**Hand-over note: visit to a builder of servers and workstations**

The customer's new processor has outgrown air coolers in their chassis. They want an all-in-one liquid cooler for it: radiator, fans, pump and processor block joined by hoses, filled by us and never refilled. They will take 5,000 a year.

**Duty**
- 400 W day and night for five years, in room air up to 35 °C; storage up to 60 °C.
- Proof pressure 2.5 bar.
- 12 V from four-pin PWM headers on the board, 18 W in all.
- Plastics to UL 94 V-0.
- 2.5 kg dry at most.

**Radiator end**
- It hangs on a panel up to 2 mm thick, drilled for three 120 mm fans in a row: M3 screws on 105 mm squares, 15 mm between neighbouring squares.
- Radiator and fans have 440 mm along the panel, 135 mm of height and 65 mm of depth.
- The socket can be 350 mm from the hose connections.

**Processor end**
- Socket LGA 4677, package 77.5 x 56.5 mm. Four M4 studs stand 102.6 x 57.2 mm apart, tightened with a T30 key to 0.9 N m. The socket's springs then press with up to 1,000 N.
- Rocking the block bends socket contacts, and the hoses can tug at it with 20 N before it is tight. The socket frame has a lug beside each stud to hold on to, its underside level with the processor's top.
- Memory modules leave 140 x 90 mm, centred on the socket. Rigid parts may stand 45 mm above the processor; hoses may go higher.
- A technician must be able to swap the whole cooler with hand tools.

**Cost:** 130 euros at the factory gate.

**Our means:** our works and regular suppliers cover moulding, casting, forging, extrusion, machining, presswork, tube and wire work, welding, brazing, rubber, plating, painting, motors and electronics assembly.

The designer's answer:

## What 400 W asks of water and air

At 1 l/min, coolant with 25% glycol carries about 66 W/K (0.017 kg/s x 3,900 J/kgK), so 400 W warms it by 6.0 K. Air that warms by 10 K must flow at 0.033 m³/s (400 / (1.2 x 1,005 x 10)), or 40 m³/h for each of three fans. The 120 mm fan motor is rated 169 m³/h free; the core's resistance has yet to be worked out against its 52 Pa.

The other load cases are 2.5 bar in every wet part, 250 N at each stud, about 1,100 N in its thread at 0.9 N m (0.9 / (0.2 x 0.004)), and a 20 N tug from the hoses.

## Layout: 45 mm over the processor, 65 mm off the panel

| Choice | Taken | Alternative | Why it loses |
|---|---|---|---|
| Pump | own box in a hose line | on top of the block | 27 mm block + 28.6 mm pump = 55.6 mm; 45 allowed |
| Coolant path | out through six tubes, back through six | one pass through twelve | second port sits 381 mm away, at the far tank |
| Radiator metal | aluminium | copper | about 180 cm³ of metal: 0.5 kg against 1.6 kg, which takes the cooler past 2.5 kg |
| Fans | 28 mm thick | 38 mm thick | 66.4 mm with a 28 mm radiator and the screw heads; 65 allowed |
| Hose exits on the block | both at one short end | on a long side | elbow reaches 48.5 mm from the middle; 45 allowed |
| Block housing | aluminium | moulded PPS | 56 MPa held for five years, warm, invites creep |

The ports face forward beside the fans. On the radiator's long edge, 15 mm of barb would use up all 135 mm before the hose bends.

Warm coolant goes from the block to the pump, into the lower port, along six tubes and back, and from the upper port to the block.

## A radiator that is soft when it leaves the furnace

Brazing anneals the sheet to a yield of about 40 MPa. The widest flat is the tank's 24.4 mm back, in 1.8 mm sheet. At 2.5 bar it bends at 0.25 x 24.4² / (2 x 1.8²) = 23 MPa, plus 2 MPa of pull. The rails' 1.52 mm sheet would bring it to 0.25 x 25² / (2 x 1.52²) + 2 = 36 MPa, which is over the 35 MPa that annealed 3003 is guaranteed to hold.

The tubes are 17 x 2 mm with 0.3 mm walls. Alone, their 15 mm flats would see over 300 MPa. Fins brazed on both sides every 1.4 mm tie them together.

The cost aim decides how the tanks are built: folded strip closed by flat blanked plates, not drawn or machined shells. Both rails are the same piece, as are both headers, and the baffle is the port tank's cap used again.

## Fan screws beside thin tubes

A fan screw ends 4 mm behind the radiator's face. The tubes start 5.5 mm behind it, but somebody will fit a longer screw one day. So the outermost fins are 9 mm high instead of 6.8, which puts the tubes 1.5 mm to the side of the screws, whatever their length. The rails carry drawn collars with 2.8 mm of M3 thread, since 1.52 mm of soft sheet holds only three turns.

## Taking heat off the processor

The copper plate carries 137 fins, 0.15 mm thick, 3 mm high, with 0.2 mm gaps. Coolant enters at both ends of the 36 mm channels and leaves through a slot across their middle. Half the length at half the speed gives a quarter of the drop, about 0.007 bar. An EPDM sheet on the fin tips stops coolant passing over them.

Copper and aluminium share one coolant, so the plate is nickel plated, the housing is hard anodised on its wet faces too, and the glycol is inhibited.

## Fitting without rocking

The block drops over the studs with its four nuts captive. They float 4 mm, so the block seats before any thread starts, if the studs end no more than 6.5 mm above the processor; their height must be checked. At each corner a spring wire swings its foot under the socket's lug and snaps over a cam. The foot stands 0.5 mm below the lug, so a corner can lift that far: the foot must be raised, or the buyer asked what the contacts bear. The T30 key reaches the nut through the wire's loop.

## A pump without a shaft seal

The stator turns a ring magnet through the wall of a moulded can, so no turning shaft passes a seal. The can's O-ring seals on a bore with 1.1 mm of room for 1.5 mm of cord. At 2.5 bar the can is pushed with 434 N (47 mm bore); if it lifts slightly, the ring stays squeezed.

The 40 mm impeller at 3,100 rpm has a tip speed of 6.5 m/s. Half of ρu² gives about 0.21 bar at no flow; the loop should need about 0.15 bar at 1 l/min. That leaves little to spare.

## Air left in on purpose

The loop holds about 220 ml of coolant, which swells by some 4 ml from 20 to 60 °C. With 10 ml of air left in, pressure rises to 1.013 x (10/6) x (333/293) − 1.013 = 0.9 bar, or about 1.1 with the coolant's vapour. The port tank, in 1.8 mm sheet, holds about 10.5 ml above the outlet's bore when the radiator stands on its long edge. That is only 0.5 ml more than the air at filling, so a greater loss of coolant lets air into the hose. The loss over five years must be worked out and tested, and the port tank enlarged or its outlet lowered to suit.

## Pieces, materials and processes at 5,000 a year

| Pieces | Material | Process | What it asks of the shape |
|---|---|---|---|
| Rails, tanks, headers, caps, baffle | clad 3003 sheet | progressive dies; caps blanked | one thickness each, inner bend radius of one thickness |
| Tubes | clad 3003 strip | roll formed, seam welded | one section |
| Fins | 3003-H14 foil | folded between rolls | even pitch, flat crests |
| Barbs, fill neck | 6063-T6 | turned | shoulder and spigot for the braze |
| Fan frames, rotors | PBT-GF30 V0 | injection moulded | draft; blades that do not overlap along the axis |
| Pump cover, can, lid, impeller, elbows | PPS-GF40 | injection moulded | drafted bores, no parting line on a seal |
| Pump board | FR4 | reflowed | parts clear of the screws |
| Housing | 6061-T6 | extruded, milled, hard anodised | round inside corners |
| Cold plate | copper | blanked, milled, skived, nickel plated | raised pad for the skiving blade |
| Flow guide | EPDM | die cut | flat sheet |
| Name plate | 5052-H32 | blanked | round corners |
| Nuts | PPSU | moulded, tapped | cored hole |
| Retainers | PA6 V0 | injection moulded | claws open to the core |
| Wires | 301 spring steel | CNC bent | inner radius 1.5 mm or more |
| Ferrules | 3003-H14 tube | sawn, crimped | room for the die |

**Bought:** fan motors with two ball bearings, pump stator, magnet, ceramic shaft, bush and thrust washers, hoses, O-rings, leads with plugs, the pump lead's grommet, pins, washers and screws.

## Order of assembly

1. Stack and braze the radiator, chase its threads, leak test, paint.
2. Crimp the hoses to the loose elbows and the pump, then to the radiator while the fans are still off.
3. Slide the housing onto the elbows and drop in four pins. The cold plate shuts them in.
4. Test, evacuate, fill by weight to 10 ml short of full, and close the plug.
5. Screw on the fans and put the chassis screws in the rear collars.

## Check against the brief

| Target | Verdict |
|---|---|
| 400 W at 35 °C | to be tested; flows above are estimates, the processor's temperature limit is to be asked and the rise through plate and core worked out |
| Five years, no refill | to be tested, above all loss through the hoses; fan and pump life of 43,800 h to be confirmed |
| Storage at 60 °C | 1.1 bar estimated; to be tested |
| 2.5 bar proof | to be tested; tank estimated at 25 MPa, 35 guaranteed |
| 12 V, 18 W | met: 3 x 3.6 + 4.2 = 15 W, rated |
| V-0 plastics | moulding grades chosen for it; certificates to be collected, plugs included |
| 2.5 kg dry | about 2.0 kg estimated; to be weighed |
| Panel holes | met: 105 mm squares, 15 mm apart; M3 x 5 screws reach 3 mm past a 2 mm panel |
| 440 x 135 x 65 mm | met: 399 x 120 x 56.4 mm over the screw heads |
| 350 mm reach | met: drawn with the socket's middle 354 and 364 mm from the ports |
| 140 x 90 x 45 mm at the socket | met: 124 x 78 x 38 mm over wires and ferrules |
| Studs, 0.9 N m | pattern met; strength and creep of the plastic threads to be worked out, torque on them to be tested |
| No rocking under a 20 N tug | wires provided, their 0.5 mm of play still open; to be tested on the socket |
| Swap with hand tools | met: T30 key and cross-head driver |
| 130 euros | not costed; folded tanks and shared pieces serve it |

A weak spot still open is an impeller that needs its full speed to make the head. Its curve must be measured against the loop's drop, the impeller enlarged if it falls short, and the buyer asked to keep the pump's header at full speed.

design.py (build123d, millimetres) builds the pieces and their assembly, and ends with product, the parts list, where each made piece names the folder of its shop programs. Part 1 of 2:

FILE: design.py
"""360 mm closed-loop processor cooler for socket LGA 4677: radiator, three fans, in-line pump and water block."""
from math import asin, atan2, cos, degrees, hypot, radians, sin, tan

from build123d import *


UP = (Align.CENTER, Align.CENTER, Align.MIN)
DOWN = (Align.CENTER, Align.CENTER, Align.MAX)
CUT = Mode.SUBTRACT
DRAFT = 0.6

# Radiator
SHEET, TANK_T, HEADER_T = 1.52, 1.8, 1.21
RAD_H, RAD_D, CORE_L = 120, 28, 363
PORT_TANK, RETURN_TANK = 22, 14
RAIL_FLANGE, RELIEF_D = 12, 3.8
RAIL_M, COLLAR_H = 3, 1.3
PANEL_RIM, PANEL_W, PANEL_H = 2, 22, 1.5
TANK_SEAM = 0.4
HEADER_FLANGE, CAP_T = 6, 3.04
TUBES, TUBE_W, TUBE_H, TUBE_WALL, TUBE_L = 12, 17, 2, 0.3, 368
FIN_T, FIN_PITCH, FINS = 0.1, 1.4, 257  # 18 fins an inch, without louvres
EDGE_FIN_H = 9  # keeps the outer tubes off the line of the screws
PORT_D, PORT_Z, FILL_Z, SPIGOT_L, BRAZE_GAP = 8, 28, -49.5, 2.5, 0.1
BARB_COLLAR_D, BARB_COLLAR_H = 12, 3
NECK_D, NECK_H, PLUG_M, NECK_GLAND_D, NECK_GLAND_H = 10.5, 4, 5, 7.5, 0.8
INNER_H = RAD_H - 2 * SHEET
TANK_L, CAP_Z = INNER_H - 2 * TANK_SEAM, INNER_H / 2 - PANEL_H - CAP_T / 2
FIN_W, FIN_H = TUBE_W - TUBE_H, (INNER_H - TUBES * TUBE_H - 2 * EDGE_FIN_H) / (TUBES - 1)
TUBE_PITCH = FIN_H + TUBE_H
HEADER_L, HEADER_W = 2 * CAP_Z + CAP_T, RAD_D - 2 * TANK_T - BRAZE_GAP  # ends flush with the caps, and so vents the room round each panel
PORT_X, RETURN_X = -(CORE_L + PORT_TANK) / 2, (CORE_L + RETURN_TANK) / 2
TANKS = ((PORT_X, PORT_TANK), (RETURN_X, RETURN_TANK))
AIR_ML = 10  # left by the fill; it stays above the tank's outlet, and with the hoses' stretch takes up the coolant's swelling

# Hoses
HOSE_D, HOSE_BORE = 11.5, 6
BARB_D, BARB_RIDGE_D, BARB_BORE, BARB_L, BARB_RIDGE_L, BARB_ROOT_D, BARB_ROOT_L = 6.8, 7.6, 5, 12, 4, 8, 2
FERRULE_AF, FERRULE_L, FERRULE_BORE, FERRULE_R = 13.2, 13.5, 11.4, 1.5

# Fans: standard size 120, holes on a 105 square
FANS, FAN, FAN_T, FAN_HOLES, FAN_HOLE_D, FAN_CORNER = 3, 120, 28, 105, 4.3, 4
FAN_BORE_R, FAN_WALL, SINK_D, SINK_H = 57.3, 1.8, 7.4, 2.5
POCKET_X0, POCKET_X1, POCKET_W, POCKET_RIB, POCKET_LEAN = 19, 53, 9.4, 2.8, 37
LABEL_W, LABEL_H, LABEL_DEPTH = 35, 21, 0.9
ARC_RADII, ARC_W, FACE_RIM, PAD_R, HATCH, HATCH_GAP, FACE_DEPTH = (60.5, 63.5), 1.4, 1.4, 66.8, 2.6, 0.6, 0.6
SEAT_D, SEAT_T, SEAT_BOSS_H, MOTOR_TUBE_D, STRUT_W, STRUT_H, STRUT_OFF = 42, 2.5, 14, 8, 3.5, 3.5, 5.25
LEAD_STRUT_W, LEAD_STRUT_H, WAY_W, WAY_H, WAY_START, LEAD_NOTCH = 5.6, 4.4, 2.8, 3.4, 13, 2.6
HOOKS_AT, HOOK_L, HOOK_W, HOOK_T = (27, 38, 49), 3, 0.9, 0.8
HUB_R, HUB_WALL, HUB_LABEL_R, RING_R, RING_T, ROTOR_Z0, ROTOR_Z1 = 22.7, 2, 20, 54.7, 1.7, 6, 27.5
BLADES, BLADE_T, BLADE_SWEEP, BLADE_SPAN, BLADE_PHASE = 7, 1.7, 49, 46, 84
BLADE_ROOT_Z, BLADE_TIP_Z, BLADE_TAIL_Z = 23, 26, 8.5
CUP_D, CUP_H, CUP_SEAT, LEAD_D, CRUSH, CRUSH_R = 40.4, 16, 3, 2.5, 0.05, 0.6
FAN_XS = [FAN * (k - (FANS - 1) / 2) for k in range(FANS)]
SCREW_XS = [x + side * FAN_HOLES / 2 for x in FAN_XS for side in (-1, 1)]
COLLAR_AT = [Pos(x, side * RAD_D / 2, (FAN - FAN_HOLES) / 2) * Rot(90 * side, 0, 0) for side in (-1, 1) for x in SCREW_XS]

# Pump: z = 0 is the floor of the seal's gland
PUMP, PUMP_CHAMFER, SKIRT_WALL, SKIRT_Z, LEDGE_Z, LEDGE_RISE = 53, 1.5, 1.4, -13, 3.4, 1
CROWN, CROWN_Z, PUMP_RIBS, PUMP_RIB_PITCH, PUMP_GROOVE_W, PUMP_GROOVE_H = 46, 10.8, 11, 3.9, 1.9, 1.1
PUMP_SCREWS, PUMP_BOSS_D, KEY_D, DUCT_W, KEY_Z = 43.6, 6.4, 14, 9.5, 15.6
INLET_Z, INLET_X, OUTLET_Y, OUTLET_Z, OUTLET_X, STUB_X, PORT_COLLAR_D = 10.8, 29, 11.5, 5, -32, -28, 9
CHAMBER_H, EYE_D, EYE_Z, JOINT_Z, GLAND_D, GLAND_LEAD, PUMP_SEAL_D = 7.6, 10.5, 13.8, -1.2, 47, 0.9, 44
VOLUTE, TONGUE_Y = ((200, 20.6), (270, 20.9), (360, 21.25), (450, 21.6), (480, 22.1), (500, 22.5)), 9.2  # angle and radius
TONGUE_R, SPIGOT_D, STATOR_ROOM_D = 20.5, 44.8, 37
CAN, CAN_BACK, CAN_TOP, CAN_WALL, CAN_BORE, CAN_FLOOR, CAN_CUP_D = 49.8, -4.7, 2.2, 1.6, 18, -5.6, 20
SHAFT_D, SHAFT_FLAT, SHAFT_Z0, SHAFT_Z1, SHAFT_BOSS_D, THRUST_T, THRUST_Z = 3, 1.2, -9, 7.7, 5.6, 0.5, 4.7
IMPELLER_D, DISC_Z, DISC_T, VANES, VANE_T, VANE_H, VANE_WRAP, VANE_ROOT_R = 40, 2.8, 1.2, 9, 1.1, 3, 25, 0.5
MAGNET_D, MAGNET_BORE, MAGNET_Z, MAGNET_H, BUSH_D, STATOR_D, STATOR_H, PHASE_R = 17.2, 8, -4.9, 6.5, 6, 36, 7, 15
BOARD_D, BOARD_T, BOARD_Z, BOARD_HOLE, BOARD_SCREWS, LID_T, LID_SEAT, LEAD_X = 48, 1, -8.2, 7, 42, 1.5, 1, 14
BOARD_SCREW_D, PHASE_HOLE_D, PHASE_ANGLES, LEAD_PAD_X = 2.4, 1.2, (140, 180, 220), 20.5  # the lead is soldered outside the stator
PHASE_AT = [Vector(PHASE_R, 0).rotate(Axis.Z, angle) for angle in PHASE_ANGLES]

# Water block: z = 0 is the contact face. The nuts go on the four M4 studs of socket LGA 4677
NUT_X, NUT_Y = 51.3, 28.6
PLATE_L, PLATE_W, PLATE_T, PLATE_CORNER_X, PLATE_CORNER_Y, SINK_CONE_D, CLEAR_M3 = 88, 72, 3, 9, 16, 7, 3.4
FLANGE_W, FLANGE_Z, TAB_L, TAB_W, TAB_NOTCH_W, TAB_NOTCH_X, TAB_NOTCH_R = 78, 7, 118, 34, 8, 53.5, 3
BODY_L, BODY_W, NOSE_L, NOSE_W, BLOCK_H, BODY_R, STEP_R = 80, 70, 93, 38.5, 27, 2, 3.5
GROOVES, GROOVE_PITCH, GROOVE_W, GROOVE_H, SHORT_GROOVES, SHORT_X = 17, 4, 1.6, 1, 5, 31
NAME_L, NAME_W, NAME_R, NAME_T, NAME_GAP = 57.5, 17.5, 2.7, 0.46, 0.2
MICRO_T, MICRO_PITCH, MICRO_H, MICROS, FIELD_L, FIELD_W = 0.15, 0.35, 3, 137, 51, 36
GALLERY_W, GALLERY_Z, GUIDE_T, GUIDE_SQUEEZE, LAND_W, SLOT_L, SLOT_W, DRAIN_X = 6, 12, 2, 0.4, 1.5, 47, 4, 21
SEAL_L, SEAL_W, SEAL_R, SEAL_CORD, SEAL_GROOVE_W, SEAL_GROOVE_H = 69, 54, 9, 2, 2.7, 1.5
PLATE_SCREWS = [(x, y) for x in (-30, -10, 10, 30) for y in (-31.5, 31.5)] + [(-39, 0), (39, 0)]
TAP_DEPTH, TAP_DRILL_DEPTH, WELL_D, HEAD_SINK = 6.5, 8.5, 5.5, 0.15
ELBOW_Y, ELBOW_Z, ELBOW_W, ELBOW_L, ELBOW_BARB_X = 9, 18.5, 11.5, 13.5, 8
SOCKET_D, SOCKET_L, SEAT_BORE, SEAT_L, SEAT_MOUTH_D, LEAD_IN = 11.2, 7, 10, 11.8, 11, 30  # the O-ring passes the pins' holes untouched
PLUG_L, PLUG_PLAY, TIP_D, TIP_L, PORT_BORE = 9.5, 0.12, 7.5, 14.5, 7.7
PIN_D, PIN_L, PIN_X, PIN_OFF, PIN_HOLE_D, PIN_DEPTH = 2.5, 20, 3.5, 5.3, 2.6, 20.3
NUT_D, NUT_H, NUT_COLLAR_D, NUT_COLLAR_H, DRIVE_DEPTH = 8.6, 16, 10.1, 2, 4
STUD_HOLE_D, STUD_MOUTH_D, NUT_SPIGOT, NUT_MOUTH_D, NUT_FLOAT = 6.5, 8, 4.5, 5.5, 4
STUD_M, STUD_PITCH, TAP_CORE, NUT_THREAD = 4, 0.7, 3.3, 12
CAGE, CAGE_R, CAGE_WALL, CAGE_T, CAGE_TAB_W, CAGE_POST_H, CAGE_LUG_W, CLAW, CLAW_T, SNAP = 11.8, 3.2, 1.4, 2.7, 5, 6.7, 9, 1.4, 1.4, 0.7
CHEEK_T, CHEEK_L, CAM_Y, CAM_W, CAM_RISE, CAM_Z, CAM_T = 2.3, 5.6, 5.5, 4.6, 1.3, 7, 1.2
WIRE_D, WIRE_R, WIRE_SPAN, WIRE_REACH, WIRE_Y, WIRE_DROP, WIRE_FOOT, WIRE_TOP_R = 1, 2, 12.8, 23.5, 7.8, 8.5, 4, 4.5
WIRE_PRELOAD = 4  # degrees that the free leg is bent further in than it sits
SNAP_SLOT_W, SNAP_SLOT_L, SNAP_L, SNAP_ROOT_T, SNAP_TIP_T = 2.4, 8, 5.6, 1.1, 0.7
CPU_L, CPU_W, CPU_H = 77.5, 56.5, 4.5  # LGA 4677 package
EAR_X = NUT_X + CAGE / 2 - 0.1
WELLS = ((FIELD_L / 2 + GALLERY_W / 2, ELBOW_Y), (DRAIN_X, -ELBOW_Y))
WIRE_Z, HOOK_Z = WIRE_D / 2, PLATE_T - FLANGE_Z - 0.2


def wire_stop(height):
    """The angle from upright at which the wire meets a corner of the retainer's tab, so far from its axle."""
    across = WIRE_Y - CAGE_TAB_W / 2 + abs(height) * tan(radians(DRAFT))
    return degrees(atan2(across, abs(height)) - asin(WIRE_D / 2 / hypot(across, height)))


WIRE_LEAN, WIRE_SWING = wire_stop(CAGE_POST_H - WIRE_Z), wire_stop(-SNAP_L - WIRE_Z)

# Where the units stand
RAD_Z = 64
RADIATOR = Pos(0, RAD_D / 2, RAD_Z)
PUMP_AT = Pos(-118, -120, 56) * Rot(38.5, -43, -1.5)
BLOCK = Pos(111, -180, CPU_H)
FORWARD = Rot(90, 0, 0)
FAN_AT = [Pos(x, 0, RAD_Z) * FORWARD for x in FAN_XS]
ELBOW_AT = [BLOCK * Pos(NOSE_L / 2, y, ELBOW_Z) for y in (ELBOW_Y, -ELBOW_Y)]
NUT_AT = [BLOCK * Pos(x, y, FLANGE_Z) * Rot(0, 0, 90 - 90 * y / NUT_Y) for x, y in ((-NUT_X, NUT_Y), (NUT_X, -NUT_Y), (NUT_X, NUT_Y), (-NUT_X, -NUT_Y))]
BARB_AT = [Pos(PORT_X, 0, RAD_Z + z) * FORWARD for z in (PORT_Z, -PORT_Z)]
NECK_AT = Pos(PORT_X, 0, RAD_Z + FILL_Z) * FORWARD
HOSE_ENDS = [
    BARB_AT[0] * Pos(0, 0, BARB_COLLAR_H), ELBOW_AT[0] * Pos(ELBOW_BARB_X, 0, ELBOW_W / 2),
    PUMP_AT * Pos(INLET_X, 0, INLET_Z) * Rot(0, 90, 0) * Rot(0, 0, 30), ELBOW_AT[1] * Pos(ELBOW_BARB_X, 0, ELBOW_W / 2),
    BARB_AT[1] * Pos(0, 0, BARB_COLLAR_H), PUMP_AT * Pos(OUTLET_X, OUTLET_Y, OUTLET_Z) * Rot(0, -90, 0)]
HOSE_RUNS = [
    [(-184, -52, 93), (-159, -82, 97), (-125, -105, 104), (-48, -132, 120), (35, -150, 131), (103, -160, 127), (143, -166, 108), (163, -170, 74)],
    [(-44, -165, 112), (16, -179, 133), (82, -186, 142), (127, -187, 132), (151, -187, 107), (163, -188, 75)],
    [(-186, -49, 34), (-174, -75, 33)]]


def lathe(points):
    """A body of revolution about z from its (radius, z) corners."""
    with BuildPart() as body:
        with BuildSketch(Plane.XZ):
            Polygon(*points, align=None)
        revolve(axis=Axis.Z)
    return body.part


def cone(d, z0, z1, draft=DRAFT):
    """A drafted round, d across at z0 and narrowing toward z1."""
    return lathe([(0, z0), (d / 2, z0), (d / 2 - abs(z1 - z0) * tan(radians(draft)), z1), (0, z1)])


def barb_profile(z):
    """The flank of a hose barb with two ridges, from its thickened root at z to its tip."""
    r, ridge = BARB_D / 2, BARB_RIDGE_D / 2
    points = [(BARB_ROOT_D / 2, z), (r, z + BARB_ROOT_L)]
    for start in (z + BARB_L - 2 * BARB_RIDGE_L, z + BARB_L - BARB_RIDGE_L):
        points += [(r, start), (ridge, start + 1)]
    return points + [(r, z + BARB_L)]


def channel(length, height, width=RAD_D, t=SHEET):
    """A folded channel of sheet along x, with its back on z = 0."""
    with BuildPart() as folded:
        with BuildSketch(Plane.YZ):
            with Locations((0, height)):
                RectangleRounded(width, 2 * height, 2 * t)
                RectangleRounded(width - 2 * t, 2 * (height - t), t, mode=CUT)
                Rectangle(width, height, align=(Align.CENTER, Align.MIN), mode=CUT)
        extrude(amount=length / 2, both=True)
    return folded.part


def arrow(length, width):
    with BuildSketch() as mark:
        tip, neck = length / 2, length / 2 - width * 0.6
        Polygon((tip, 0), (neck, width / 2), (neck, width / 5), (-tip, width / 5), (-tip, -width / 5), (neck, -width / 5), (neck, -width / 2), align=None)
    return mark.sketch


# ---------------------------------------------------------------- radiator
def make_side_rail():
    with BuildPart() as rail:
        add(channel(FANS * FAN, RAIL_FLANGE))
        with BuildSketch():
            Rectangle(CORE_L + 2 * RELIEF_D, RAD_D - 2 * RELIEF_D)
            for x, width in TANKS:
                with Locations((x, 0)):
                    RectangleRounded(width, RAD_D, SHEET)
        extrude(amount=SHEET)
        for x, width in TANKS:  # sunk panels reach down to the tanks' caps; their walls slope
            for z, mode in ((SHEET, Mode.ADD), (0, CUT)):
                with BuildSketch(Plane((x, 0, z))):
                    Rectangle(width - 2 * PANEL_RIM, PANEL_W)
                extrude(amount=PANEL_H, taper=45, mode=mode)
        with Locations(*COLLAR_AT):  # tapped collars: fans in front, chassis behind
            Cylinder((RAIL_M + SHEET) / 2, SHEET + COLLAR_H, align=UP)
            Cylinder(RAIL_M / 2, SHEET + COLLAR_H, align=UP, mode=CUT)
    return rail.part


def make_port_tank():
    with BuildPart() as tank:
        add(channel(TANK_L, PORT_TANK, t=TANK_T))
        with BuildSketch(Plane.XZ):
            with Locations(*[(-z, PORT_TANK / 2) for z in (PORT_Z, -PORT_Z, FILL_Z)]):
                Circle(PORT_D / 2)
        extrude(amount=RAD_D, mode=CUT)
    return tank.part


def make_return_tank():
    return channel(TANK_L, RETURN_TANK, t=TANK_T)


def make_header():
    with BuildPart() as header:
        add(channel(HEADER_L, HEADER_FLANGE, HEADER_W, HEADER_T))
        with BuildSketch():
            with GridLocations(TUBE_PITCH, 0, TUBES, 1):
                SlotOverall(TUBE_W + BRAZE_GAP, TUBE_H + BRAZE_GAP, rotation=90)
        extrude(amount=HEADER_T, mode=CUT)
    return header.part


def tank_plate(tank):
    """A thick plate that fills the section between a tank and its header."""
    with BuildPart() as plate:
        with BuildSketch() as plan:
            with Locations((TANK_T - tank / 2, 0)):
                Rectangle(tank - TANK_T - HEADER_FLANGE - BRAZE_GAP, RAD_D - 2 * TANK_T - BRAZE_GAP, align=(Align.MIN, Align.CENTER))
            fillet(plan.vertices().group_by(Axis.X)[0], TANK_T)
            with Locations((tank / 2 - HEADER_T, 0)):
                RectangleRounded(HEADER_FLANGE + 1, HEADER_W - 2 * HEADER_T - BRAZE_GAP, HEADER_T, align=(Align.MAX, Align.CENTER))
        extrude(amount=CAP_T / 2, both=True)
    return plate.part


def make_port_cap():  # also the baffle between the ports
    return tank_plate(PORT_TANK)


def make_return_cap():
    return tank_plate(RETURN_TANK)


def make_tube():
    with BuildPart() as tube:
        with BuildSketch(Plane.YZ):
            SlotOverall(TUBE_W, TUBE_H)
            SlotOverall(TUBE_W - 2 * TUBE_WALL, TUBE_H - 2 * TUBE_WALL, mode=CUT)
        extrude(amount=TUBE_L / 2, both=True)
    return tube.part


def make_fin_strip(height=FIN_H):
    over, under = [], []
    for k in range(FINS):
        x, way = k * FIN_PITCH, (-1) ** k
        over += [(x - way * FIN_T / 2, z) for z in (FIN_T * (k > 0), height)[::way]]
        under += [(x + way * FIN_T / 2, z) for z in (0, height - FIN_T * (k < FINS - 1))[::way]]
    with BuildPart() as strip:
        with BuildSketch(Plane.XZ):
            Polygon(*under, *over[::-1], align=None)
        extrude(amount=FIN_W, dir=(0, 1, 0))
    return strip.part


def make_edge_fin():
    return make_fin_strip(EDGE_FIN_H)


def barb_outline():
    spigot, collar = (PORT_D - BRAZE_GAP) / 2, BARB_COLLAR_D / 2
    return [(spigot - 0.3, -SPIGOT_L), (spigot, 0.3 - SPIGOT_L), (spigot, 0), (collar, 0), (collar, BARB_COLLAR_H - 0.5), (collar - 0.5, BARB_COLLAR_H), *barb_profile(BARB_COLLAR_H)]


def make_barb():
    return lathe([(BARB_BORE / 2, -SPIGOT_L), *barb_outline(), (BARB_BORE / 2, BARB_COLLAR_H + BARB_L)])


def neck_outline():
    return barb_outline()[:3] + [(NECK_D / 2, 0), (NECK_D / 2, NECK_H - 0.3), (NECK_D / 2 - 0.3, NECK_H)]


def make_fill_neck():
    floor = NECK_H - NECK_GLAND_H
    return lathe([(PLUG_M / 2, -SPIGOT_L), *neck_outline(), (NECK_GLAND_D / 2, NECK_H), (NECK_GLAND_D / 2, floor), (PLUG_M / 2, floor)])


# ---------------------------------------------------------------- fans
def corner_core():
    """The screw hole and the pocket that thins its corner rib from behind."""
    with BuildPart() as core:
        with BuildSketch():
            with Locations(Location((FAN_HOLES / 2, FAN_HOLES / 2), 45)):
                Polygon((-8.5, -1), (3, -2.2), (5, -2.2), (7, -0.9), (7, 0.9), (5, 2.2), (3, 2.2), (-8.5, 1), align=None)
        extrude(amount=FAN_T - SINK_H - 2.5, taper=DRAFT)
        with Locations((FAN_HOLES / 2, FAN_HOLES / 2)):
            add(cone(FAN_HOLE_D + 0.5, 0, FAN_T - SINK_H))
    return core.part


def lead_windows():
    """Where the lead's strut is open to the front: at the motor, and over each hook.."""
    with BuildPart() as windows:
        with BuildSketch(Plane.XY.offset(HOOK_T)):
            with Locations(*[(STRUT_OFF, -y) for y in (WAY_START + HOOK_L / 2, *HOOKS_AT)]):
                Rectangle(WAY_W, HOOK_L)
        extrude(amount=LEAD_STRUT_H, taper=-1)
    return windows.part


def lead_way():
    """The lead's channel in the back of its strut, with hooks from alternate sides and a way out that pinches it.."""
    with BuildPart() as channel_room:
        with BuildSketch():
            with Locations((STRUT_OFF, -WAY_START)):
                Rectangle(WAY_W, FAN_BORE_R - WAY_START, align=(Align.CENTER, Align.MAX))
        extrude(amount=WAY_H, taper=1)
        with BuildSketch():
            with Locations((STRUT_OFF, -FAN_BORE_R)):
                Rectangle(LEAD_D - 0.3, 8)
        extrude(amount=LEAD_NOTCH)
        with Locations(*[(STRUT_OFF + (-1) ** k * WAY_W / 2, -y) for k, y in enumerate(HOOKS_AT)]):
            Box(2 * HOOK_W, HOOK_L, HOOK_T, align=UP, mode=CUT)
    return channel_room.part


def crush_ribs(d, count, z0, z1):
    """Ribs in a glued seat that grip and centre a round of diameter d, which enters at z0.."""
    rib = lathe([(0, z0), (0.1, z0), (CRUSH_R, z0 + (z1 - z0) / 6), (CRUSH_R, z1), (0, z1)])
    return [place * rib for place in PolarLocations(d / 2 - CRUSH + CRUSH_R, count)]

def make_fan_frame():
    half, lean = FAN / 2, tan(radians(DRAFT))
    with BuildPart() as pocket:  # one of sixteen, between the bore's wall and a corner rib
        run = half * tan(radians(POCKET_LEAN)) / 3
        with BuildSketch():
            Polygon((POCKET_X0, half), (POCKET_X0, half * 2 / 3), (POCKET_X1 - run, half * 2 / 3), (POCKET_X1, half), align=None)
            Circle(FAN_BORE_R + FAN_WALL, mode=CUT)
        extrude(amount=POCKET_W / 2, both=True)
        with BuildSketch(Plane(((POCKET_X0 + POCKET_X1) / 2, half, 0), x_dir=(1, 0, 0), z_dir=(0, -1, 0))):
            Rectangle(POCKET_X1 - POCKET_X0, POCKET_W)
        extrude(amount=half / 3, taper=DRAFT, mode=Mode.INTERSECT)
    with BuildSketch() as face:  # arcs and hatched pad of one corner
        with BuildSketch(mode=Mode.PRIVATE) as pad:
            Rectangle(half - FACE_RIM, half - FACE_RIM, align=Align.MIN)
            Circle(PAD_R, mode=CUT)
            fillet(pad.vertices().sort_by_distance((half, half))[-1:], 0.8)
            fillet(pad.vertices().sort_by_distance((half, half))[-1:], 0.8)
            fillet(pad.vertices().sort_by_distance((half, half))[0], FAN_CORNER - FACE_RIM)
        for r in reversed(ARC_RADII):
            Circle(r + ARC_W / 2)
            Circle(r - ARC_W / 2, mode=CUT)
        Rectangle(half - FACE_RIM, half - FACE_RIM, align=Align.MIN, mode=Mode.INTERSECT)
        add(pad.sketch)
        with Locations(Location((FAN_HOLES / 2, FAN_HOLES / 2), 45)):
            studs = GridLocations(HATCH, HATCH, 9, 15).locations
        on_pad = [p for p in studs if max(p.position) < half - FACE_RIM - HATCH / 2 - 0.3 and p.position.length > PAD_R + HATCH / 2]
        with Locations(*[p for p in on_pad if (p.position - Vector(FAN_HOLES / 2, FAN_HOLES / 2)).length > (SINK_D + HATCH) / 2]):
            Rectangle(HATCH - HATCH_GAP, HATCH - HATCH_GAP, mode=CUT)
    with BuildPart() as frame:
        with BuildSketch():
            RectangleRounded(FAN, FAN, FAN_CORNER)
        extrude(amount=FAN_T)
        chamfer(frame.edges().group_by(Axis.Z)[-1], 0.4)
        add(cone(2 * (FAN_BORE_R + FAN_T * lean), FAN_T, 0), mode=CUT)
        with BuildSketch():  # motor seat on four struts
            Circle(SEAT_D / 2)
        extrude(amount=SEAT_T)
        with BuildSketch():
            with PolarLocations(0, 4):
                with Locations((SEAT_D / 4, STRUT_OFF)):
                    Rectangle(FAN_BORE_R + 0.8 - SEAT_D / 4, STRUT_W, align=(Align.MIN, Align.CENTER))
        extrude(amount=STRUT_H, taper=5)
        with BuildSketch():
            with Locations((STRUT_OFF, -SEAT_D / 4)):
                Rectangle(LEAD_STRUT_W, FAN_BORE_R + 0.8 - SEAT_D / 4, align=(Align.CENTER, Align.MAX))
        extrude(amount=LEAD_STRUT_H, taper=3)
        add([lead_way(), lead_windows()], mode=CUT)
        add(cone(MOTOR_TUBE_D + 4, 0, SEAT_BOSS_H))
        add(cone(MOTOR_TUBE_D + 0.4, SEAT_BOSS_H, 0), mode=CUT)
        add(crush_ribs(MOTOR_TUBE_D, 3, SEAT_BOSS_H, 0))
        for turn in range(0, 360, 90):
            with Locations(*[Rot(0, 0, turn) * Pos(0, 0, (FAN_T + z * (POCKET_W + POCKET_RIB)) / 2) * Rot(0, flip, 0) for z in (-1, 1) for flip in (0, 180)]):
                add(pocket.part, mode=CUT)
            with BuildSketch(Plane(Rot(0, 0, turn) * Pos(0, half, FAN_T / 2) * Rot(-90, 0, 0))):
                RectangleRounded(LABEL_W, LABEL_H, 2)
                if turn == 0:  # raised arrows for air and rotation
                    add(arrow(7, 4).moved(Location((0, 2.5), 90)), mode=CUT)
                    add(arrow(9, 3.5).moved(Location((0, -4.5), 180)), mode=CUT)
            extrude(amount=-LABEL_DEPTH, mode=CUT)
        with BuildSketch(Plane.XY.offset(FAN_T)):
            with PolarLocations(0, 4):
                add(face.sketch)
        extrude(amount=-FACE_DEPTH, mode=CUT)
        with Locations((0, 0, FAN_T)), GridLocations(FAN_HOLES, FAN_HOLES, 2, 2):
            Cylinder(SINK_D / 2, SINK_H, align=DOWN, mode=CUT)
        with PolarLocations(0, 4):
            add(corner_core(), mode=CUT)
    return frame.part


def under_blade(sink, past):
    """All that lies under a blade's front face, lowered by a share of its thickness and run on past its edges."""
    rows = []
    for i in range(17):
        v = i / 16 * 1.05 - 0.025
        r, nose = HUB_R + v * (RING_R - HUB_R), BLADE_ROOT_Z + v * (BLADE_TIP_Z - BLADE_ROOT_Z)
        chord = [j / 16 * (1 + 2 * past) - past for j in range(17)]
        rows.append([Vector(r, 0, nose - (nose - BLADE_TAIL_Z) * u * (0.6 + 0.4 * u) - sink * BLADE_T * (0.6 + 2.4 * u * (1 - u))).rotate(Axis.Z, BLADE_SWEEP * (v - 1) - BLADE_SPAN * u) for u in chord])
    return Solid.extrude(Face.make_surface_from_array_of_points(rows, tol=1e-6), (0, 0, -FAN_T))


def make_fan_rotor():
    z0, z1, lean = ROTOR_Z0, ROTOR_Z1, (ROTOR_Z1 - ROTOR_Z0) * tan(radians(1))
    roof, cup = z1 - HUB_WALL, CUP_D / 2 + 0.1
    with BuildPart() as blade:  # behind a blade, hub and ring are drafted the other way
        add(under_blade(0, 0))
        add(under_blade(1, 0.08) & lathe([(HUB_R + 0.1, z0 - 1), (RING_R - 0.1, z0 - 1), (RING_R - 0.1 - lean, z1), (HUB_R + 0.1 + lean, z1)]), mode=CUT)
        split(bisect_by=Plane.XY.offset(z0))
    with BuildPart() as rotor:
        add(lathe([(0, roof), (cup, roof), (cup, roof - CUP_SEAT), (cup + 0.1, roof - CUP_SEAT - 1), (cup + 0.1 + lean, z0), (HUB_R, z0), (HUB_R - lean, z1), (HUB_LABEL_R + 0.4, z1), (HUB_LABEL_R + 0.2, z1 - 0.8), (HUB_LABEL_R - 0.4, z1 - 0.8), (HUB_LABEL_R - 1, z1), (0, z1)]))
        fillet(rotor.edges().filter_by(GeomType.CIRCLE).group_by(Axis.Z)[-1].sort_by(SortBy.RADIUS)[-1], 1.5)
        add(crush_ribs(CUP_D, BLADES, roof - CUP_H + 2, roof))
        add(lathe([(RING_R, z0), (RING_R + RING_T, z0), (RING_R + RING_T - lean, z1), (RING_R + lean, z1)]))
        with PolarLocations(0, BLADES):
            add(blade.part)
    return rotor.part


def make_fan_stator():  # bearing tube, driver board and windings of the bought motor
    tube, clear = MOTOR_TUBE_D / 2, MOTOR_TUBE_D / 2 + 2.3
    return lathe([(0, 0.5), (tube, 0.5), (tube, SEAT_BOSS_H), (clear, SEAT_BOSS_H), (clear, ROTOR_Z0), (19, ROTOR_Z0), (19, 7), (16, 7), (16, 20), (4, 20), (4, 23), (1.52, 23), (1.52, 2), (0, 2)])


def make_fan_cup():  # its shaft, yoke and magnet
    top, r = ROTOR_Z1 - HUB_WALL, CUP_D / 2
    return lathe([(0, 2.1), (1.5, 2.1), (1.5, 23.1), (4, 23.1), (4, top - 1), (16.5, top - 1), (16.5, top - CUP_H), (r, top - CUP_H), (r, top - 0.5), (r - 0.5, top), (0, top)])


# ---------------------------------------------------------------- pump
def octagon(width, corner):
    with BuildSketch() as plan:
        Rectangle(width, width)
        chamfer(plan.vertices(), corner)
    return plan.sketch


INLET = Pos(INLET_X, 0, INLET_Z) * Rot(0, 90, 0)
OUTLET = Pos(OUTLET_X, OUTLET_Y, OUTLET_Z) * Rot(0, -90, 0)
INLET_REACH, OUTLET_REACH = INLET_X - SHAFT_BOSS_D / 2 - 0.5, -OUTLET_X - 10


def volute():
    """The impeller's chamber, which widens from the tongue round to the outlet.."""
    wall = [Vector(r, 0).rotate(Axis.Z, angle) for angle, r in VOLUTE]
    tongue, end = (Vector(-(r * r - TONGUE_Y ** 2) ** 0.5, TONGUE_Y) for r in (TONGUE_R, VOLUTE[-1][1]))
    with BuildSketch() as plan:
        with BuildLine():
            ThreePointArc(tongue, *wall[:2])
            ThreePointArc(*wall[1:4])
            ThreePointArc(*wall[3:])
            RadiusArc(wall[-1], end, -VOLUTE[-1][1])
            Line(end, tongue)
        make_face()
    with BuildPart() as chamber:
        with BuildSketch():
            add(plan.sketch)
        with BuildSketch(Plane.XY.offset(CHAMBER_H)):
            add(scale(plan.sketch, 1 - CHAMBER_H * tan(radians(DRAFT)) / TONGUE_R, about=(0, 0, 0), mode=Mode.PRIVATE))
        loft()
    return chamber.part


def make_pump_cover():
    with BuildPart() as cover:
        with BuildSketch(Plane.XY.offset(LEDGE_Z)) as base:
            add(octagon(PUMP, PUMP_CHAMFER))
        extrude(amount=SKIRT_Z - LEDGE_Z, taper=DRAFT)
        with BuildSketch(Plane.XY.offset(LEDGE_Z)):
            add(octagon(PUMP - 1.5, PUMP_CHAMFER))
        with BuildSketch(Plane.XY.offset(LEDGE_Z + LEDGE_RISE)):
            add(octagon(CROWN, 0.5))
        loft()
        with BuildPart(mode=Mode.PRIVATE) as crown:
            with BuildSketch(Plane.XY.offset(LEDGE_Z)):
                Rectangle(CROWN, CROWN)
                with Locations((STUB_X, OUTLET_Y)):
                    Rectangle(8, DUCT_W, align=(Align.MIN, Align.CENTER))
            extrude(amount=CROWN_Z - LEDGE_Z, taper=1)
            with GridLocations(PUMP_SCREWS, PUMP_SCREWS, 2, 2):
                add(cone(PUMP_BOSS_D, LEDGE_Z, CROWN_Z, 1))
            with Locations((0, -PUMP_RIB_PITCH / 2, CROWN_Z)), GridLocations(0, PUMP_RIB_PITCH, 1, PUMP_RIBS):
                with Locations((0, PUMP_RIB_PITCH / 2)):
                    Box(2 * PUMP, PUMP_GROOVE_W, PUMP_GROOVE_H, align=DOWN, mode=CUT)
        add(crown.part)
        with BuildSketch(Plane.XY.offset(LEDGE_Z)):  # inlet duct and eye
            Rectangle(PUMP / 2, DUCT_W + 0.3, align=(Align.MIN, Align.CENTER))
        extrude(amount=KEY_Z - LEDGE_Z, taper=DRAFT)
        add(cone(KEY_D, LEDGE_Z, KEY_Z))
        with BuildSketch(Plane((21, 0, KEY_Z))):
            add(arrow(6.5, 4.5), rotation=180)
        extrude(amount=-0.5, mode=CUT)
        for port, back in ((INLET, INLET_X - CROWN / 2), (OUTLET, -OUTLET_X - CROWN / 2)):
            add(port * lathe([(0, -back), (PORT_COLLAR_D / 2, -back), (PORT_COLLAR_D / 2, 0), *barb_profile(0), (0, BARB_L)]))
        with BuildSketch(Plane.XY.offset(JOINT_Z)):  # the inside
            add(octagon(PUMP - 2 * SKIRT_WALL - 0.4, 1))
        extrude(amount=SKIRT_Z - JOINT_Z, taper=-DRAFT, mode=CUT)
        add(ring(GLAND_D, 0, JOINT_Z, CAN_TOP + 0.1), mode=CUT)  # the O-ring seals on this bore, so a lifting can leaves it squeezed
        add(cone(GLAND_D + GLAND_LEAD, JOINT_Z, JOINT_Z + 1, LEAD_IN), mode=CUT)
        add(volute(), mode=CUT)
        add(cone(EYE_D, CHAMBER_H, EYE_Z), mode=CUT)
        add(cone(SHAFT_BOSS_D, EYE_Z, THRUST_Z))
        add(cone(SHAFT_D + 0.7, THRUST_Z, THRUST_Z + 0.6, LEAD_IN), mode=CUT)
        Cylinder(SHAFT_D / 2 + 0.08, SHAFT_Z1 + 0.3, align=UP, mode=CUT)
        for port, reach in ((INLET, INLET_REACH), (OUTLET, OUTLET_REACH)):
            add(port * cone(BARB_BORE, BARB_L, -reach), mode=CUT)
        with GridLocations(PUMP_SCREWS, PUMP_SCREWS, 2, 2):
            add(cone(2.55, JOINT_Z, 8.9), mode=CUT)
        add(cone(SHAFT_D - 0.6, SHAFT_Z1, EYE_Z - 0.5, 1), mode=CUT)
        with BuildSketch(Plane.XY.offset(JOINT_Z)):  # cored corners, clear of the outlet
            with PolarLocations(0, 4):
                Polygon((20.7, 14.7), (21.5, 14.7), (21.5, 17.3), (17.3, 21.5), (14.7, 21.5), (14.7, 20.7), align=None)
            with Locations((-CROWN / 2, OUTLET_Y)):
                Rectangle(CROWN / 2, BARB_BORE + 2.4, mode=CUT)
        extrude(amount=CHAMBER_H - 0.5 - JOINT_Z, taper=1, mode=CUT)
    return cover.part


def make_pump_can():  # parts the wet rotor from the dry stator
    floor, inner = CAN_FLOOR - 1.2, CAN_TOP - CAN_WALL
    with BuildPart() as can:
        with BuildSketch(Plane.XY.offset(JOINT_Z)):
            add(octagon(CAN - 0.3, 1.2))
        extrude(amount=CAN_BACK - JOINT_Z, taper=DRAFT)
        add(ring(GLAND_D - 0.15, 0, JOINT_Z, 0))
        Cylinder(SPIGOT_D / 2, CAN_TOP, align=UP)
        chamfer(can.edges().sort_by(Axis.Z)[-1], 0.2)
        add(cone(STATOR_ROOM_D, CAN_BACK, inner), mode=CUT)
        add(cone(CAN_CUP_D + 0.15, inner, floor))
        add(cone(CAN_BORE + 0.15, CAN_TOP, CAN_FLOOR), mode=CUT)
        add(cone(SHAFT_BOSS_D + 0.4, CAN_FLOOR, SHAFT_Z0 - 1.2))
        add(make_shaft(), mode=CUT)
        with GridLocations(PUMP_SCREWS, PUMP_SCREWS, 2, 2):
            Hole(1.6)
        with GridLocations(0, BOARD_SCREWS, 1, 2):
            add(cone(4.8, CAN_BACK, BOARD_Z + BOARD_T))
            add(ring(1.8, 0, BOARD_Z, -2), mode=CUT)
    return can.part


def make_impeller():
    with BuildPart() as impeller:
        add(ring(IMPELLER_D + 4 * VANE_ROOT_R, BUSH_D, DISC_Z, DISC_Z + DISC_T))
        add(ring(MAGNET_D, BUSH_D, MAGNET_Z, DISC_Z))
        add(make_magnet(), mode=CUT)
        with BuildSketch(mode=Mode.PRIVATE) as vane:
            with BuildLine() as camber:
                ThreePointArc(*[Vector(r, 0).rotate(Axis.Z, -VANE_WRAP * u) for r, u in ((6.5, 0), (12, 0.78), (IMPELLER_D / 2 - 0.6, 1))])
            SlotArc(camber.edge(), VANE_T)
        with BuildSketch(Plane.XY.offset(DISC_Z + DISC_T)):
            with PolarLocations(0, VANES):
                add(vane.sketch)
        extrude(amount=VANE_H)
        fillet([edge for edge in impeller.edges(Select.LAST).group_by(Axis.Z)[0] if not edge.is_closed], VANE_ROOT_R)
        Cylinder(IMPELLER_D / 2, IMPELLER_D, mode=Mode.INTERSECT)
    return impeller.part


def make_pump_board():  # three-phase driver
    with BuildPart() as board:
        with BuildSketch():
            Circle(BOARD_D / 2)
            Circle(BOARD_HOLE / 2, mode=CUT)
            with GridLocations(0, BOARD_SCREWS, 1, 2):
                Circle(BOARD_SCREW_D / 2, mode=CUT)
            with Locations(*PHASE_AT):
                Circle(PHASE_HOLE_D / 2, mode=CUT)
        extrude(amount=BOARD_T)
    return board.part


def make_pump_lid():
    with BuildPart() as lid:
        with BuildSketch(Plane.XY.offset(SKIRT_Z)):
            add(octagon(CAN - 0.1, 1.2))
            with Locations((LEAD_X, 0)):
                Circle(2.5, mode=CUT)
        extrude(amount=LID_T)
        with GridLocations(0, BOARD_SCREWS, 1, 2):
            add(cone(6.8, SKIRT_Z, BOARD_Z, 1))
            add(cone(4.7, SKIRT_Z, BOARD_Z - LID_SEAT, 1), mode=CUT)
            Hole(1.25)
    return lid.part


def make_pump_stator():  # six wound teeth and three pins, bought
    top = CAN_TOP - CAN_WALL
    with BuildPart() as stator:
        with BuildSketch(Plane.XY.offset(top)):
            Circle(STATOR_D / 2)
            with PolarLocations(13.5, 6, 30):
                Circle(1.6, mode=CUT)
            Circle(CAN_CUP_D / 2 + 0.2, mode=CUT)
        extrude(amount=-STATOR_H)
        with Locations((0, 0, top)), Locations(*PHASE_AT):
            Cylinder(PHASE_HOLE_D / 2 - 0.1, top - BOARD_Z + 1, align=DOWN)
    return stator.part


def ring(outer, bore, z0, z1):
    return lathe([(bore / 2, z0), (outer / 2, z0), (outer / 2, z1), (bore / 2, z1)])


def make_shaft():  # its flat keys it in the can and keeps both thrust washers from turning
    with BuildPart() as shaft:
        add(ring(SHAFT_D, 0, SHAFT_Z0, SHAFT_Z1))
        chamfer(shaft.edges().sort_by(Axis.Z)[-1], 0.25)
        split(bisect_by=Plane.YZ.offset(SHAFT_FLAT), keep=Keep.BOTTOM)
    return shaft.part


def make_thrust_washer():
    with BuildPart() as washer:
        with BuildSketch():
            Circle(SHAFT_D / 2 + 0.05)
            split(bisect_by=Plane.YZ.offset(SHAFT_FLAT + 0.05), keep=Keep.BOTTOM)
        bore = extrude(amount=THRUST_T, mode=Mode.PRIVATE)
        Cylinder(SHAFT_BOSS_D / 2, THRUST_T, align=UP)
        add(bore, mode=CUT)
    return washer.part


def make_magnet():  # it spans the stator's teeth; two keyways and a countersink lock it to the impeller
    bore, rim, top = MAGNET_BORE / 2, MAGNET_D / 2, MAGNET_Z + MAGNET_H
    with BuildPart() as magnet:
        add(lathe([(bore + 1, MAGNET_Z), (rim, MAGNET_Z), (rim, top), (bore, top), (bore, MAGNET_Z + 1)]))
        Box(MAGNET_BORE + 1.4, 2, MAGNET_D, mode=CUT)
    return magnet.part


def make_bush():
    return ring(BUSH_D, SHAFT_D + 0.04, MAGNET_Z, DISC_Z + DISC_T)


# ---------------------------------------------------------------- water block
def flange_plan():
    with BuildSketch() as plan:
        Rectangle(2 * EAR_X, FLANGE_W)
        with GridLocations(TAB_L, TAB_W + TAB_NOTCH_W, 2, 2):
            RectangleRounded(TAB_L - 2 * TAB_NOTCH_X, TAB_NOTCH_W, TAB_NOTCH_R, mode=CUT)
        Rectangle(TAB_L, TAB_W)
    return plan.sketch


def body_plan():
    with BuildSketch() as plan:
        RectangleRounded(BODY_L, BODY_W, BODY_R)
        RectangleRounded(NOSE_L, NOSE_W, BODY_R)
        fillet(plan.vertices().sort_by_distance((0, 0))[:4], STEP_R)
    return plan.sketch


def drain_plan(width, corner=0):
    with BuildSketch() as plan:
        SlotCenterToCenter(2 * DRAIN_X, width)
        with Locations((DRAIN_X, -ELBOW_Y / 2)):
            SlotCenterToCenter(ELBOW_Y, width, rotation=90)
        if corner:
            fillet(plan.vertices().sort_by_distance((DRAIN_X - width / 2, -width / 2))[0], corner)
    return plan.sketch


def drilled(d, depth):
    """A blind hole up from z = 0, with the drill's point."""
    return lathe([(0, 0), (d / 2, 0), (d / 2, depth), (0, depth + 0.3 * d)])


GROOVE_YS = [GROOVE_PITCH * (k - GROOVES // 2) for k in range(GROOVES)]
SHORT_YS = GROOVE_YS[(GROOVES - SHORT_GROOVES) // 2:][:SHORT_GROOVES]
PIN_AT = [(NOSE_L / 2 - PIN_X, y + side * PIN_OFF) for _, y in WELLS for side in (1, -1)]
SNAP_SLOT_X = NUT_X - CAGE / 2 + 0.1 - SNAP_SLOT_W / 2
ISLAND_Z = PLATE_T + MICRO_H + GUIDE_T - GUIDE_SQUEEZE

def make_block_housing():
    under = Plane.XY.offset(PLATE_T)
    with BuildPart() as housing:
        with BuildSketch(under):
            add(flange_plan())
            with GridLocations(2 * NUT_X, 2 * NUT_Y, 2, 2):
                Circle(STUD_HOLE_D / 2, mode=CUT)
            with GridLocations(2 * SNAP_SLOT_X, 2 * NUT_Y, 2, 2):
                SlotOverall(SNAP_SLOT_L, SNAP_SLOT_W, rotation=90, mode=CUT)
        extrude(amount=FLANGE_Z - PLATE_T)
        with BuildSketch(Plane.XY.offset(FLANGE_Z)):
            add(body_plan())
        extrude(amount=BLOCK_H - FLANGE_Z)
        with BuildSketch(Plane.XY.offset(BLOCK_H)):
            with Locations(*[(0, y) for y in GROOVE_YS if y not in SHORT_YS]):
                Rectangle(TAB_L, GROOVE_W)
            with Locations(*[(side * (SHORT_X + 10), y) for y in SHORT_YS for side in (-1, 1)]):
                SlotOverall(20, GROOVE_W)
        extrude(amount=-GROOVE_H, mode=CUT)
        with BuildSketch(Plane.XY.offset(BLOCK_H)):
            RectangleRounded(NAME_L + 2 * NAME_GAP, NAME_W + 2 * NAME_GAP, NAME_R + NAME_GAP)
        extrude(amount=-NAME_T, mode=CUT)
        with BuildSketch(under):  # room for fins and flow guide
            RectangleRounded(FIELD_L + 2 * GALLERY_W, FIELD_W + 2 * GALLERY_W, GALLERY_W)
        extrude(amount=ISLAND_Z - PLATE_T, mode=CUT)
        with BuildSketch(Plane.XY.offset(ISLAND_Z)):  # only a narrow land round the drain squeezes the guide, so the plate stays flat
            Rectangle(FIELD_L, FIELD_W)
            add(drain_plan(GALLERY_W + 2 * LAND_W, GALLERY_W / 2), mode=CUT)
        extrude(amount=GUIDE_SQUEEZE, mode=CUT)
        with BuildSketch(under):  # the inlet gallery rings the fins, the drain lies over their middle
            RectangleRounded(FIELD_L + 2 * GALLERY_W, FIELD_W + 2 * GALLERY_W, GALLERY_W)
            Rectangle(FIELD_L, FIELD_W, mode=CUT)
            add(drain_plan(GALLERY_W))
        extrude(amount=GALLERY_Z - PLATE_T, mode=CUT)
        with BuildSketch(under):
            for grow, mode in ((SEAL_GROOVE_W, Mode.ADD), (-SEAL_GROOVE_W, CUT)):
                RectangleRounded(SEAL_L + grow, SEAL_W + grow, SEAL_R + grow / 2, mode=mode)
        extrude(amount=SEAL_GROOVE_H, mode=CUT)
        with Locations(under):
            with Locations(*PLATE_SCREWS):
                add(drilled(2.5, TAP_DRILL_DEPTH), mode=CUT)
                Cylinder(3 / 2, TAP_DEPTH, align=UP, mode=CUT)
            with Locations(*WELLS):
                add(drilled(WELL_D, ELBOW_Z - PLATE_T + 1), mode=CUT)
            with Locations(*PIN_AT):  # the pins lie loose, shut in by the cold plate
                add(drilled(PIN_HOLE_D, PIN_DEPTH), mode=CUT)
            with GridLocations(2 * NUT_X, 2 * NUT_Y, 2, 2):
                add(cone(STUD_MOUTH_D, 0, 1, 45), mode=CUT)
        for x, y in WELLS:
            with Locations(Pos(NOSE_L / 2, y, ELBOW_Z) * Rot(0, -90, 0)):
                Cylinder(SOCKET_D / 2, SOCKET_L, align=UP, mode=CUT)
                Cylinder(SEAT_BORE / 2, SEAT_L, align=UP, mode=CUT)
                add(cone(SEAT_MOUTH_D, SOCKET_L, SOCKET_L + 2, LEAD_IN), mode=CUT)
                add(drilled(PORT_BORE, NOSE_L / 2 - x), mode=CUT)
    return housing.part


def make_cold_plate():
    with BuildPart() as plate:
        with BuildSketch() as plan:
            x, y = PLATE_L / 2, PLATE_W / 2
            Polygon((0, 0), (x, 0), (x, y - PLATE_CORNER_Y), (x - PLATE_CORNER_X, y), (0, y), align=None)
            mirror(about=Plane.YZ)
            mirror(about=Plane.XZ)
            fillet(plan.vertices(), 4)
        extrude(amount=PLATE_T)
        with Locations(*PLATE_SCREWS):
            add(lathe([(0, 0), (SINK_CONE_D / 2, 0), (CLEAR_M3 / 2, (SINK_CONE_D - CLEAR_M3) / 2), (CLEAR_M3 / 2, PLATE_T), (0, PLATE_T)]), mode=CUT)
        with BuildSketch(Plane.XY.offset(PLATE_T)):
            with GridLocations(MICRO_PITCH, 0, MICROS, 1):
                Rectangle(MICRO_T, FIELD_W)
        extrude(amount=MICRO_H)
    return plate.part


def make_flow_guide():
    with BuildPart() as guide:
        with BuildSketch():
            RectangleRounded(FIELD_L + 2 * GALLERY_W - 0.2, FIELD_W + 2 * GALLERY_W - 0.2, GALLERY_W)
            with GridLocations(0, FIELD_W + 2 * GALLERY_W, 1, 2):
                RectangleRounded(FIELD_L - 2, 2 * GALLERY_W, 1, mode=CUT)
            RectangleRounded(SLOT_L, SLOT_W, 0.5, mode=CUT)  # the drain slot crosses the channels from end to end
        extrude(amount=GUIDE_T)
    return guide.part


def make_plate_seal():  # an O-ring as it lies in its groove
    with BuildPart() as seal:
        with BuildSketch(mode=Mode.PRIVATE) as track:
            RectangleRounded(SEAL_L, SEAL_W, SEAL_R)
        with BuildSketch(Plane(track.wire() @ 0, z_dir=track.wire() % 0)):
            Circle(SEAL_CORD / 2)
        sweep(path=track.wire())
    return seal.part


def make_name_plate():
    with BuildPart() as plate:
        with BuildSketch():
            RectangleRounded(NAME_L, NAME_W, NAME_R)
        extrude(amount=NAME_T)
    return plate.part


def make_elbow():
    plug, land, neck = (SOCKET_D - PLUG_PLAY) / 2, (SEAT_BORE - PLUG_PLAY) / 2, PIN_OFF - PIN_D / 2 - 0.15
    with BuildPart() as elbow:
        with BuildSketch(Plane.XZ) as side:
            Rectangle(ELBOW_L, ELBOW_W, align=(Align.MIN, Align.CENTER))
            fillet(side.vertices().group_by(Axis.X)[-1].sort_by(Axis.Y)[0], 5)
        extrude(amount=ELBOW_W / 2, both=True, taper=DRAFT)
        fillet(elbow.edges().filter_by(lambda e: abs(e.center().Y) > ELBOW_W / 2 - 0.01 and e.center().X > 1 and e.center().Z < ELBOW_W / 2 - 1), 2.5)
        groove = (PIN_X - PIN_D / 2 - 0.2, PIN_X + PIN_D / 2 + 0.2)  # plug with pin groove and seal land
        add(Rot(0, -90, 0) * lathe([(0, -1), (plug, -1), (plug, groove[0]), (neck, groove[0]), (neck, groove[1]), (plug, groove[1]), (plug, SOCKET_L - 0.2),
                                    (land, SOCKET_L - 0.2), (land, PLUG_L), (TIP_D / 2, PLUG_L), (TIP_D / 2, TIP_L - 0.5), (TIP_D / 2 - 0.3, TIP_L), (0, TIP_L)]))
        with Locations((ELBOW_BARB_X, 0, ELBOW_W / 2)):
            add(lathe([(0, -1), (BARB_ROOT_D / 2, -1), *barb_profile(0), (0, BARB_L)]))
        for bore in elbow_bores():
            add(bore, mode=CUT)
    return elbow.part


def elbow_bores():
    return (Rot(0, 90, 0) * cone(BARB_BORE + 0.4, -TIP_L, ELBOW_BARB_X + BARB_BORE / 2),
            Pos(ELBOW_BARB_X, 0, 0) * cone(BARB_BORE, ELBOW_W / 2 + BARB_L, 0))


def make_socket_nut():
    with BuildPart() as nut:
        add(cone(NUT_D, 0, NUT_H, 0.8))
        chamfer(nut.edges().sort_by(Axis.Z)[-1], 0.4)
        Cylinder(NUT_COLLAR_D / 2, NUT_COLLAR_H, align=UP)
        add(cone(STUD_HOLE_D - 0.15, 0, -NUT_SPIGOT))
        with BuildSketch(Plane.XY.offset(NUT_H)):  # T30
            Circle(2.83)
            with PolarLocations(3.15, 6):
                Circle(1.1, mode=CUT)
        extrude(amount=-DRIVE_DEPTH, taper=1, mode=CUT)
        with Locations((0, 0, -NUT_SPIGOT)):  # M4 for the socket's stud
            Cylinder(TAP_CORE / 2, NUT_H + NUT_SPIGOT, align=UP, mode=CUT)
            Cylinder(STUD_M / 2, NUT_THREAD, align=UP, mode=CUT)
            add(cone(NUT_MOUTH_D, 0, 1, 45), mode=CUT)
    return nut.part


def make_retainer():
    inner, outer, over, leg = CAGE / 2, CAGE / 2 + CAGE_WALL, NUT_COLLAR_H + NUT_FLOAT, (WIRE_SPAN - WIRE_D) / 2
    lean, barb = CAGE_POST_H * tan(radians(DRAFT)), inner - SNAP - 0.1
    with BuildPart() as arms:
        with BuildSketch(Plane.XZ):  # stop post above, snap leg below
            Polygon((inner, 0), (inner - lean, HOOK_Z), (barb, HOOK_Z), (barb, HOOK_Z - 0.3), (inner, -SNAP_L), (inner + SNAP_TIP_T, -SNAP_L), (inner + SNAP_ROOT_T, 0),
                    (outer, 0), (outer - lean, CAGE_POST_H), (inner + lean, CAGE_POST_H), align=None)
        extrude(amount=CAGE_TAB_W / 2, both=True)
        with BuildSketch():
            Rectangle(2 * CAGE, CAGE_TAB_W)
        extrude(amount=CAGE_POST_H, both=True, taper=DRAFT, mode=Mode.INTERSECT)
    with BuildPart() as claw:  # so high over the collar that the nut rides up on its stud
        with BuildSketch(Plane.YZ):
            Polygon((inner, 0), (outer, 0), (outer - lean, over + CLAW_T / 2), (inner + 0.4, over + CLAW_T), (inner - CLAW, over + CLAW_T), (inner - CLAW, over), (inner - lean, over), align=None)
        extrude(amount=CAGE_TAB_W / 2, both=True)
        with BuildSketch():
            Rectangle(CAGE_TAB_W, 2 * CAGE)
        extrude(amount=over + CLAW_T, taper=DRAFT, mode=Mode.INTERSECT)
    with BuildPart() as cheek:  # a leg of the wire springs against it, and snaps over its cam from stop to stop
        with BuildSketch(Plane.XY.offset(CAGE_T)):
            with Locations((leg, CAM_W / 2 - CAM_Y)):
                Rectangle(CHEEK_T, CHEEK_L, align=Align.MAX)
        extrude(amount=CAM_Z + CAM_T - CAGE_T, taper=DRAFT)
        with BuildSketch(Plane((leg - lean, -CAM_Y, CAM_Z))) as cam:
            Polygon((-0.5, 0), (0, lean - CAM_W / 2), (CAM_RISE + 2 * lean, 0), (0, CAM_W / 2 - lean), align=None)
            fillet(cam.vertices().sort_by(Axis.X)[-1], 0.5)
        extrude(amount=CAM_T)
    with BuildPart() as retainer:
        with BuildSketch():
            RectangleRounded(2 * outer, 2 * outer, CAGE_R + CAGE_WALL)
            with Locations((0, -WIRE_Y)):
                Rectangle(CAGE_LUG_W, 3)
            with PolarLocations(0, 2, 0, 180):
                Rectangle(CAGE, CAGE_TAB_W, mode=CUT)
        extrude(amount=CAGE_T)
        add([cheek.part, cheek.part.mirror(Plane.YZ)])
        add(cone(NUT_COLLAR_D + 0.5, 0, CAM_Z + CAM_T, -DRAFT), mode=CUT)
        with PolarLocations(0, 2):
            add([arms.part, claw.part])
        with Locations((0, -WIRE_Y, 0)):  # keeps the wire's axle on the flange
            Box(2 * CAGE, WIRE_D + 0.2, WIRE_D + 0.2, align=UP, mode=CUT)
    return retainer.part


def wire_corners(hand):
    """The anti-tilt wire from its free leg over the loop and along its axle to the foot, with each bend's radius."""
    x, leg = hand * WIRE_SPAN / 2, Vector(0, sin(radians(WIRE_LEAN)), cos(radians(WIRE_LEAN)))
    corners = [Vector(x, 0, 0) + leg * 2.5, Vector(x, 0, 0) + leg * WIRE_REACH, Vector(-x, 0, 0) + leg * WIRE_REACH, Vector(-x, 0, 0), Vector(x, 0, 0), Vector(x, 0, -WIRE_DROP), Vector(x + hand * WIRE_FOOT, 0, -WIRE_DROP)]
    return corners, (WIRE_TOP_R, WIRE_R, WIRE_R, WIRE_R, WIRE_R)


def make_wire(hand):
    corners, radii = wire_corners(hand)
    with BuildPart() as wire:
        with BuildLine() as path:
            FilletPolyline(*corners, radius=radii)
        with BuildSketch(Plane(corners[0], z_dir=corners[1] - corners[0])):
            Circle(WIRE_D / 2)
        sweep(path=path.wire())
    return wire.part


# ---------------------------------------------------------------- hoses
def make_ferrule():  # crimped six-sided; its bore is drawn round
    with BuildPart() as ferrule:
        with BuildSketch() as crimp:
            RegularPolygon(FERRULE_AF / 2, 6, major_radius=False)
            fillet(crimp.vertices(), FERRULE_R)
            Circle(FERRULE_BORE / 2, mode=CUT)
        extrude(amount=FERRULE_L)
    return ferrule.part


def make_hose(run):  # the sleeve's braid is drawn smooth
    a, b = (Plane(end) for end in HOSE_ENDS[2 * run:][:2])
    lead, tail = ([end.offset(FERRULE_L * k / 3).origin for k in range(4)] for end in (a, b))
    with BuildPart() as hose:
        with BuildLine() as path:
            Spline(*lead, *HOSE_RUNS[run], *tail[::-1], tangents=(a.z_dir, -b.z_dir), tangent_scalars=(1, 1))
        with BuildSketch(a):
            Circle(HOSE_D / 2)
            Circle(HOSE_BORE / 2, mode=CUT)
        sweep(path=path.wire())
    return hose.part
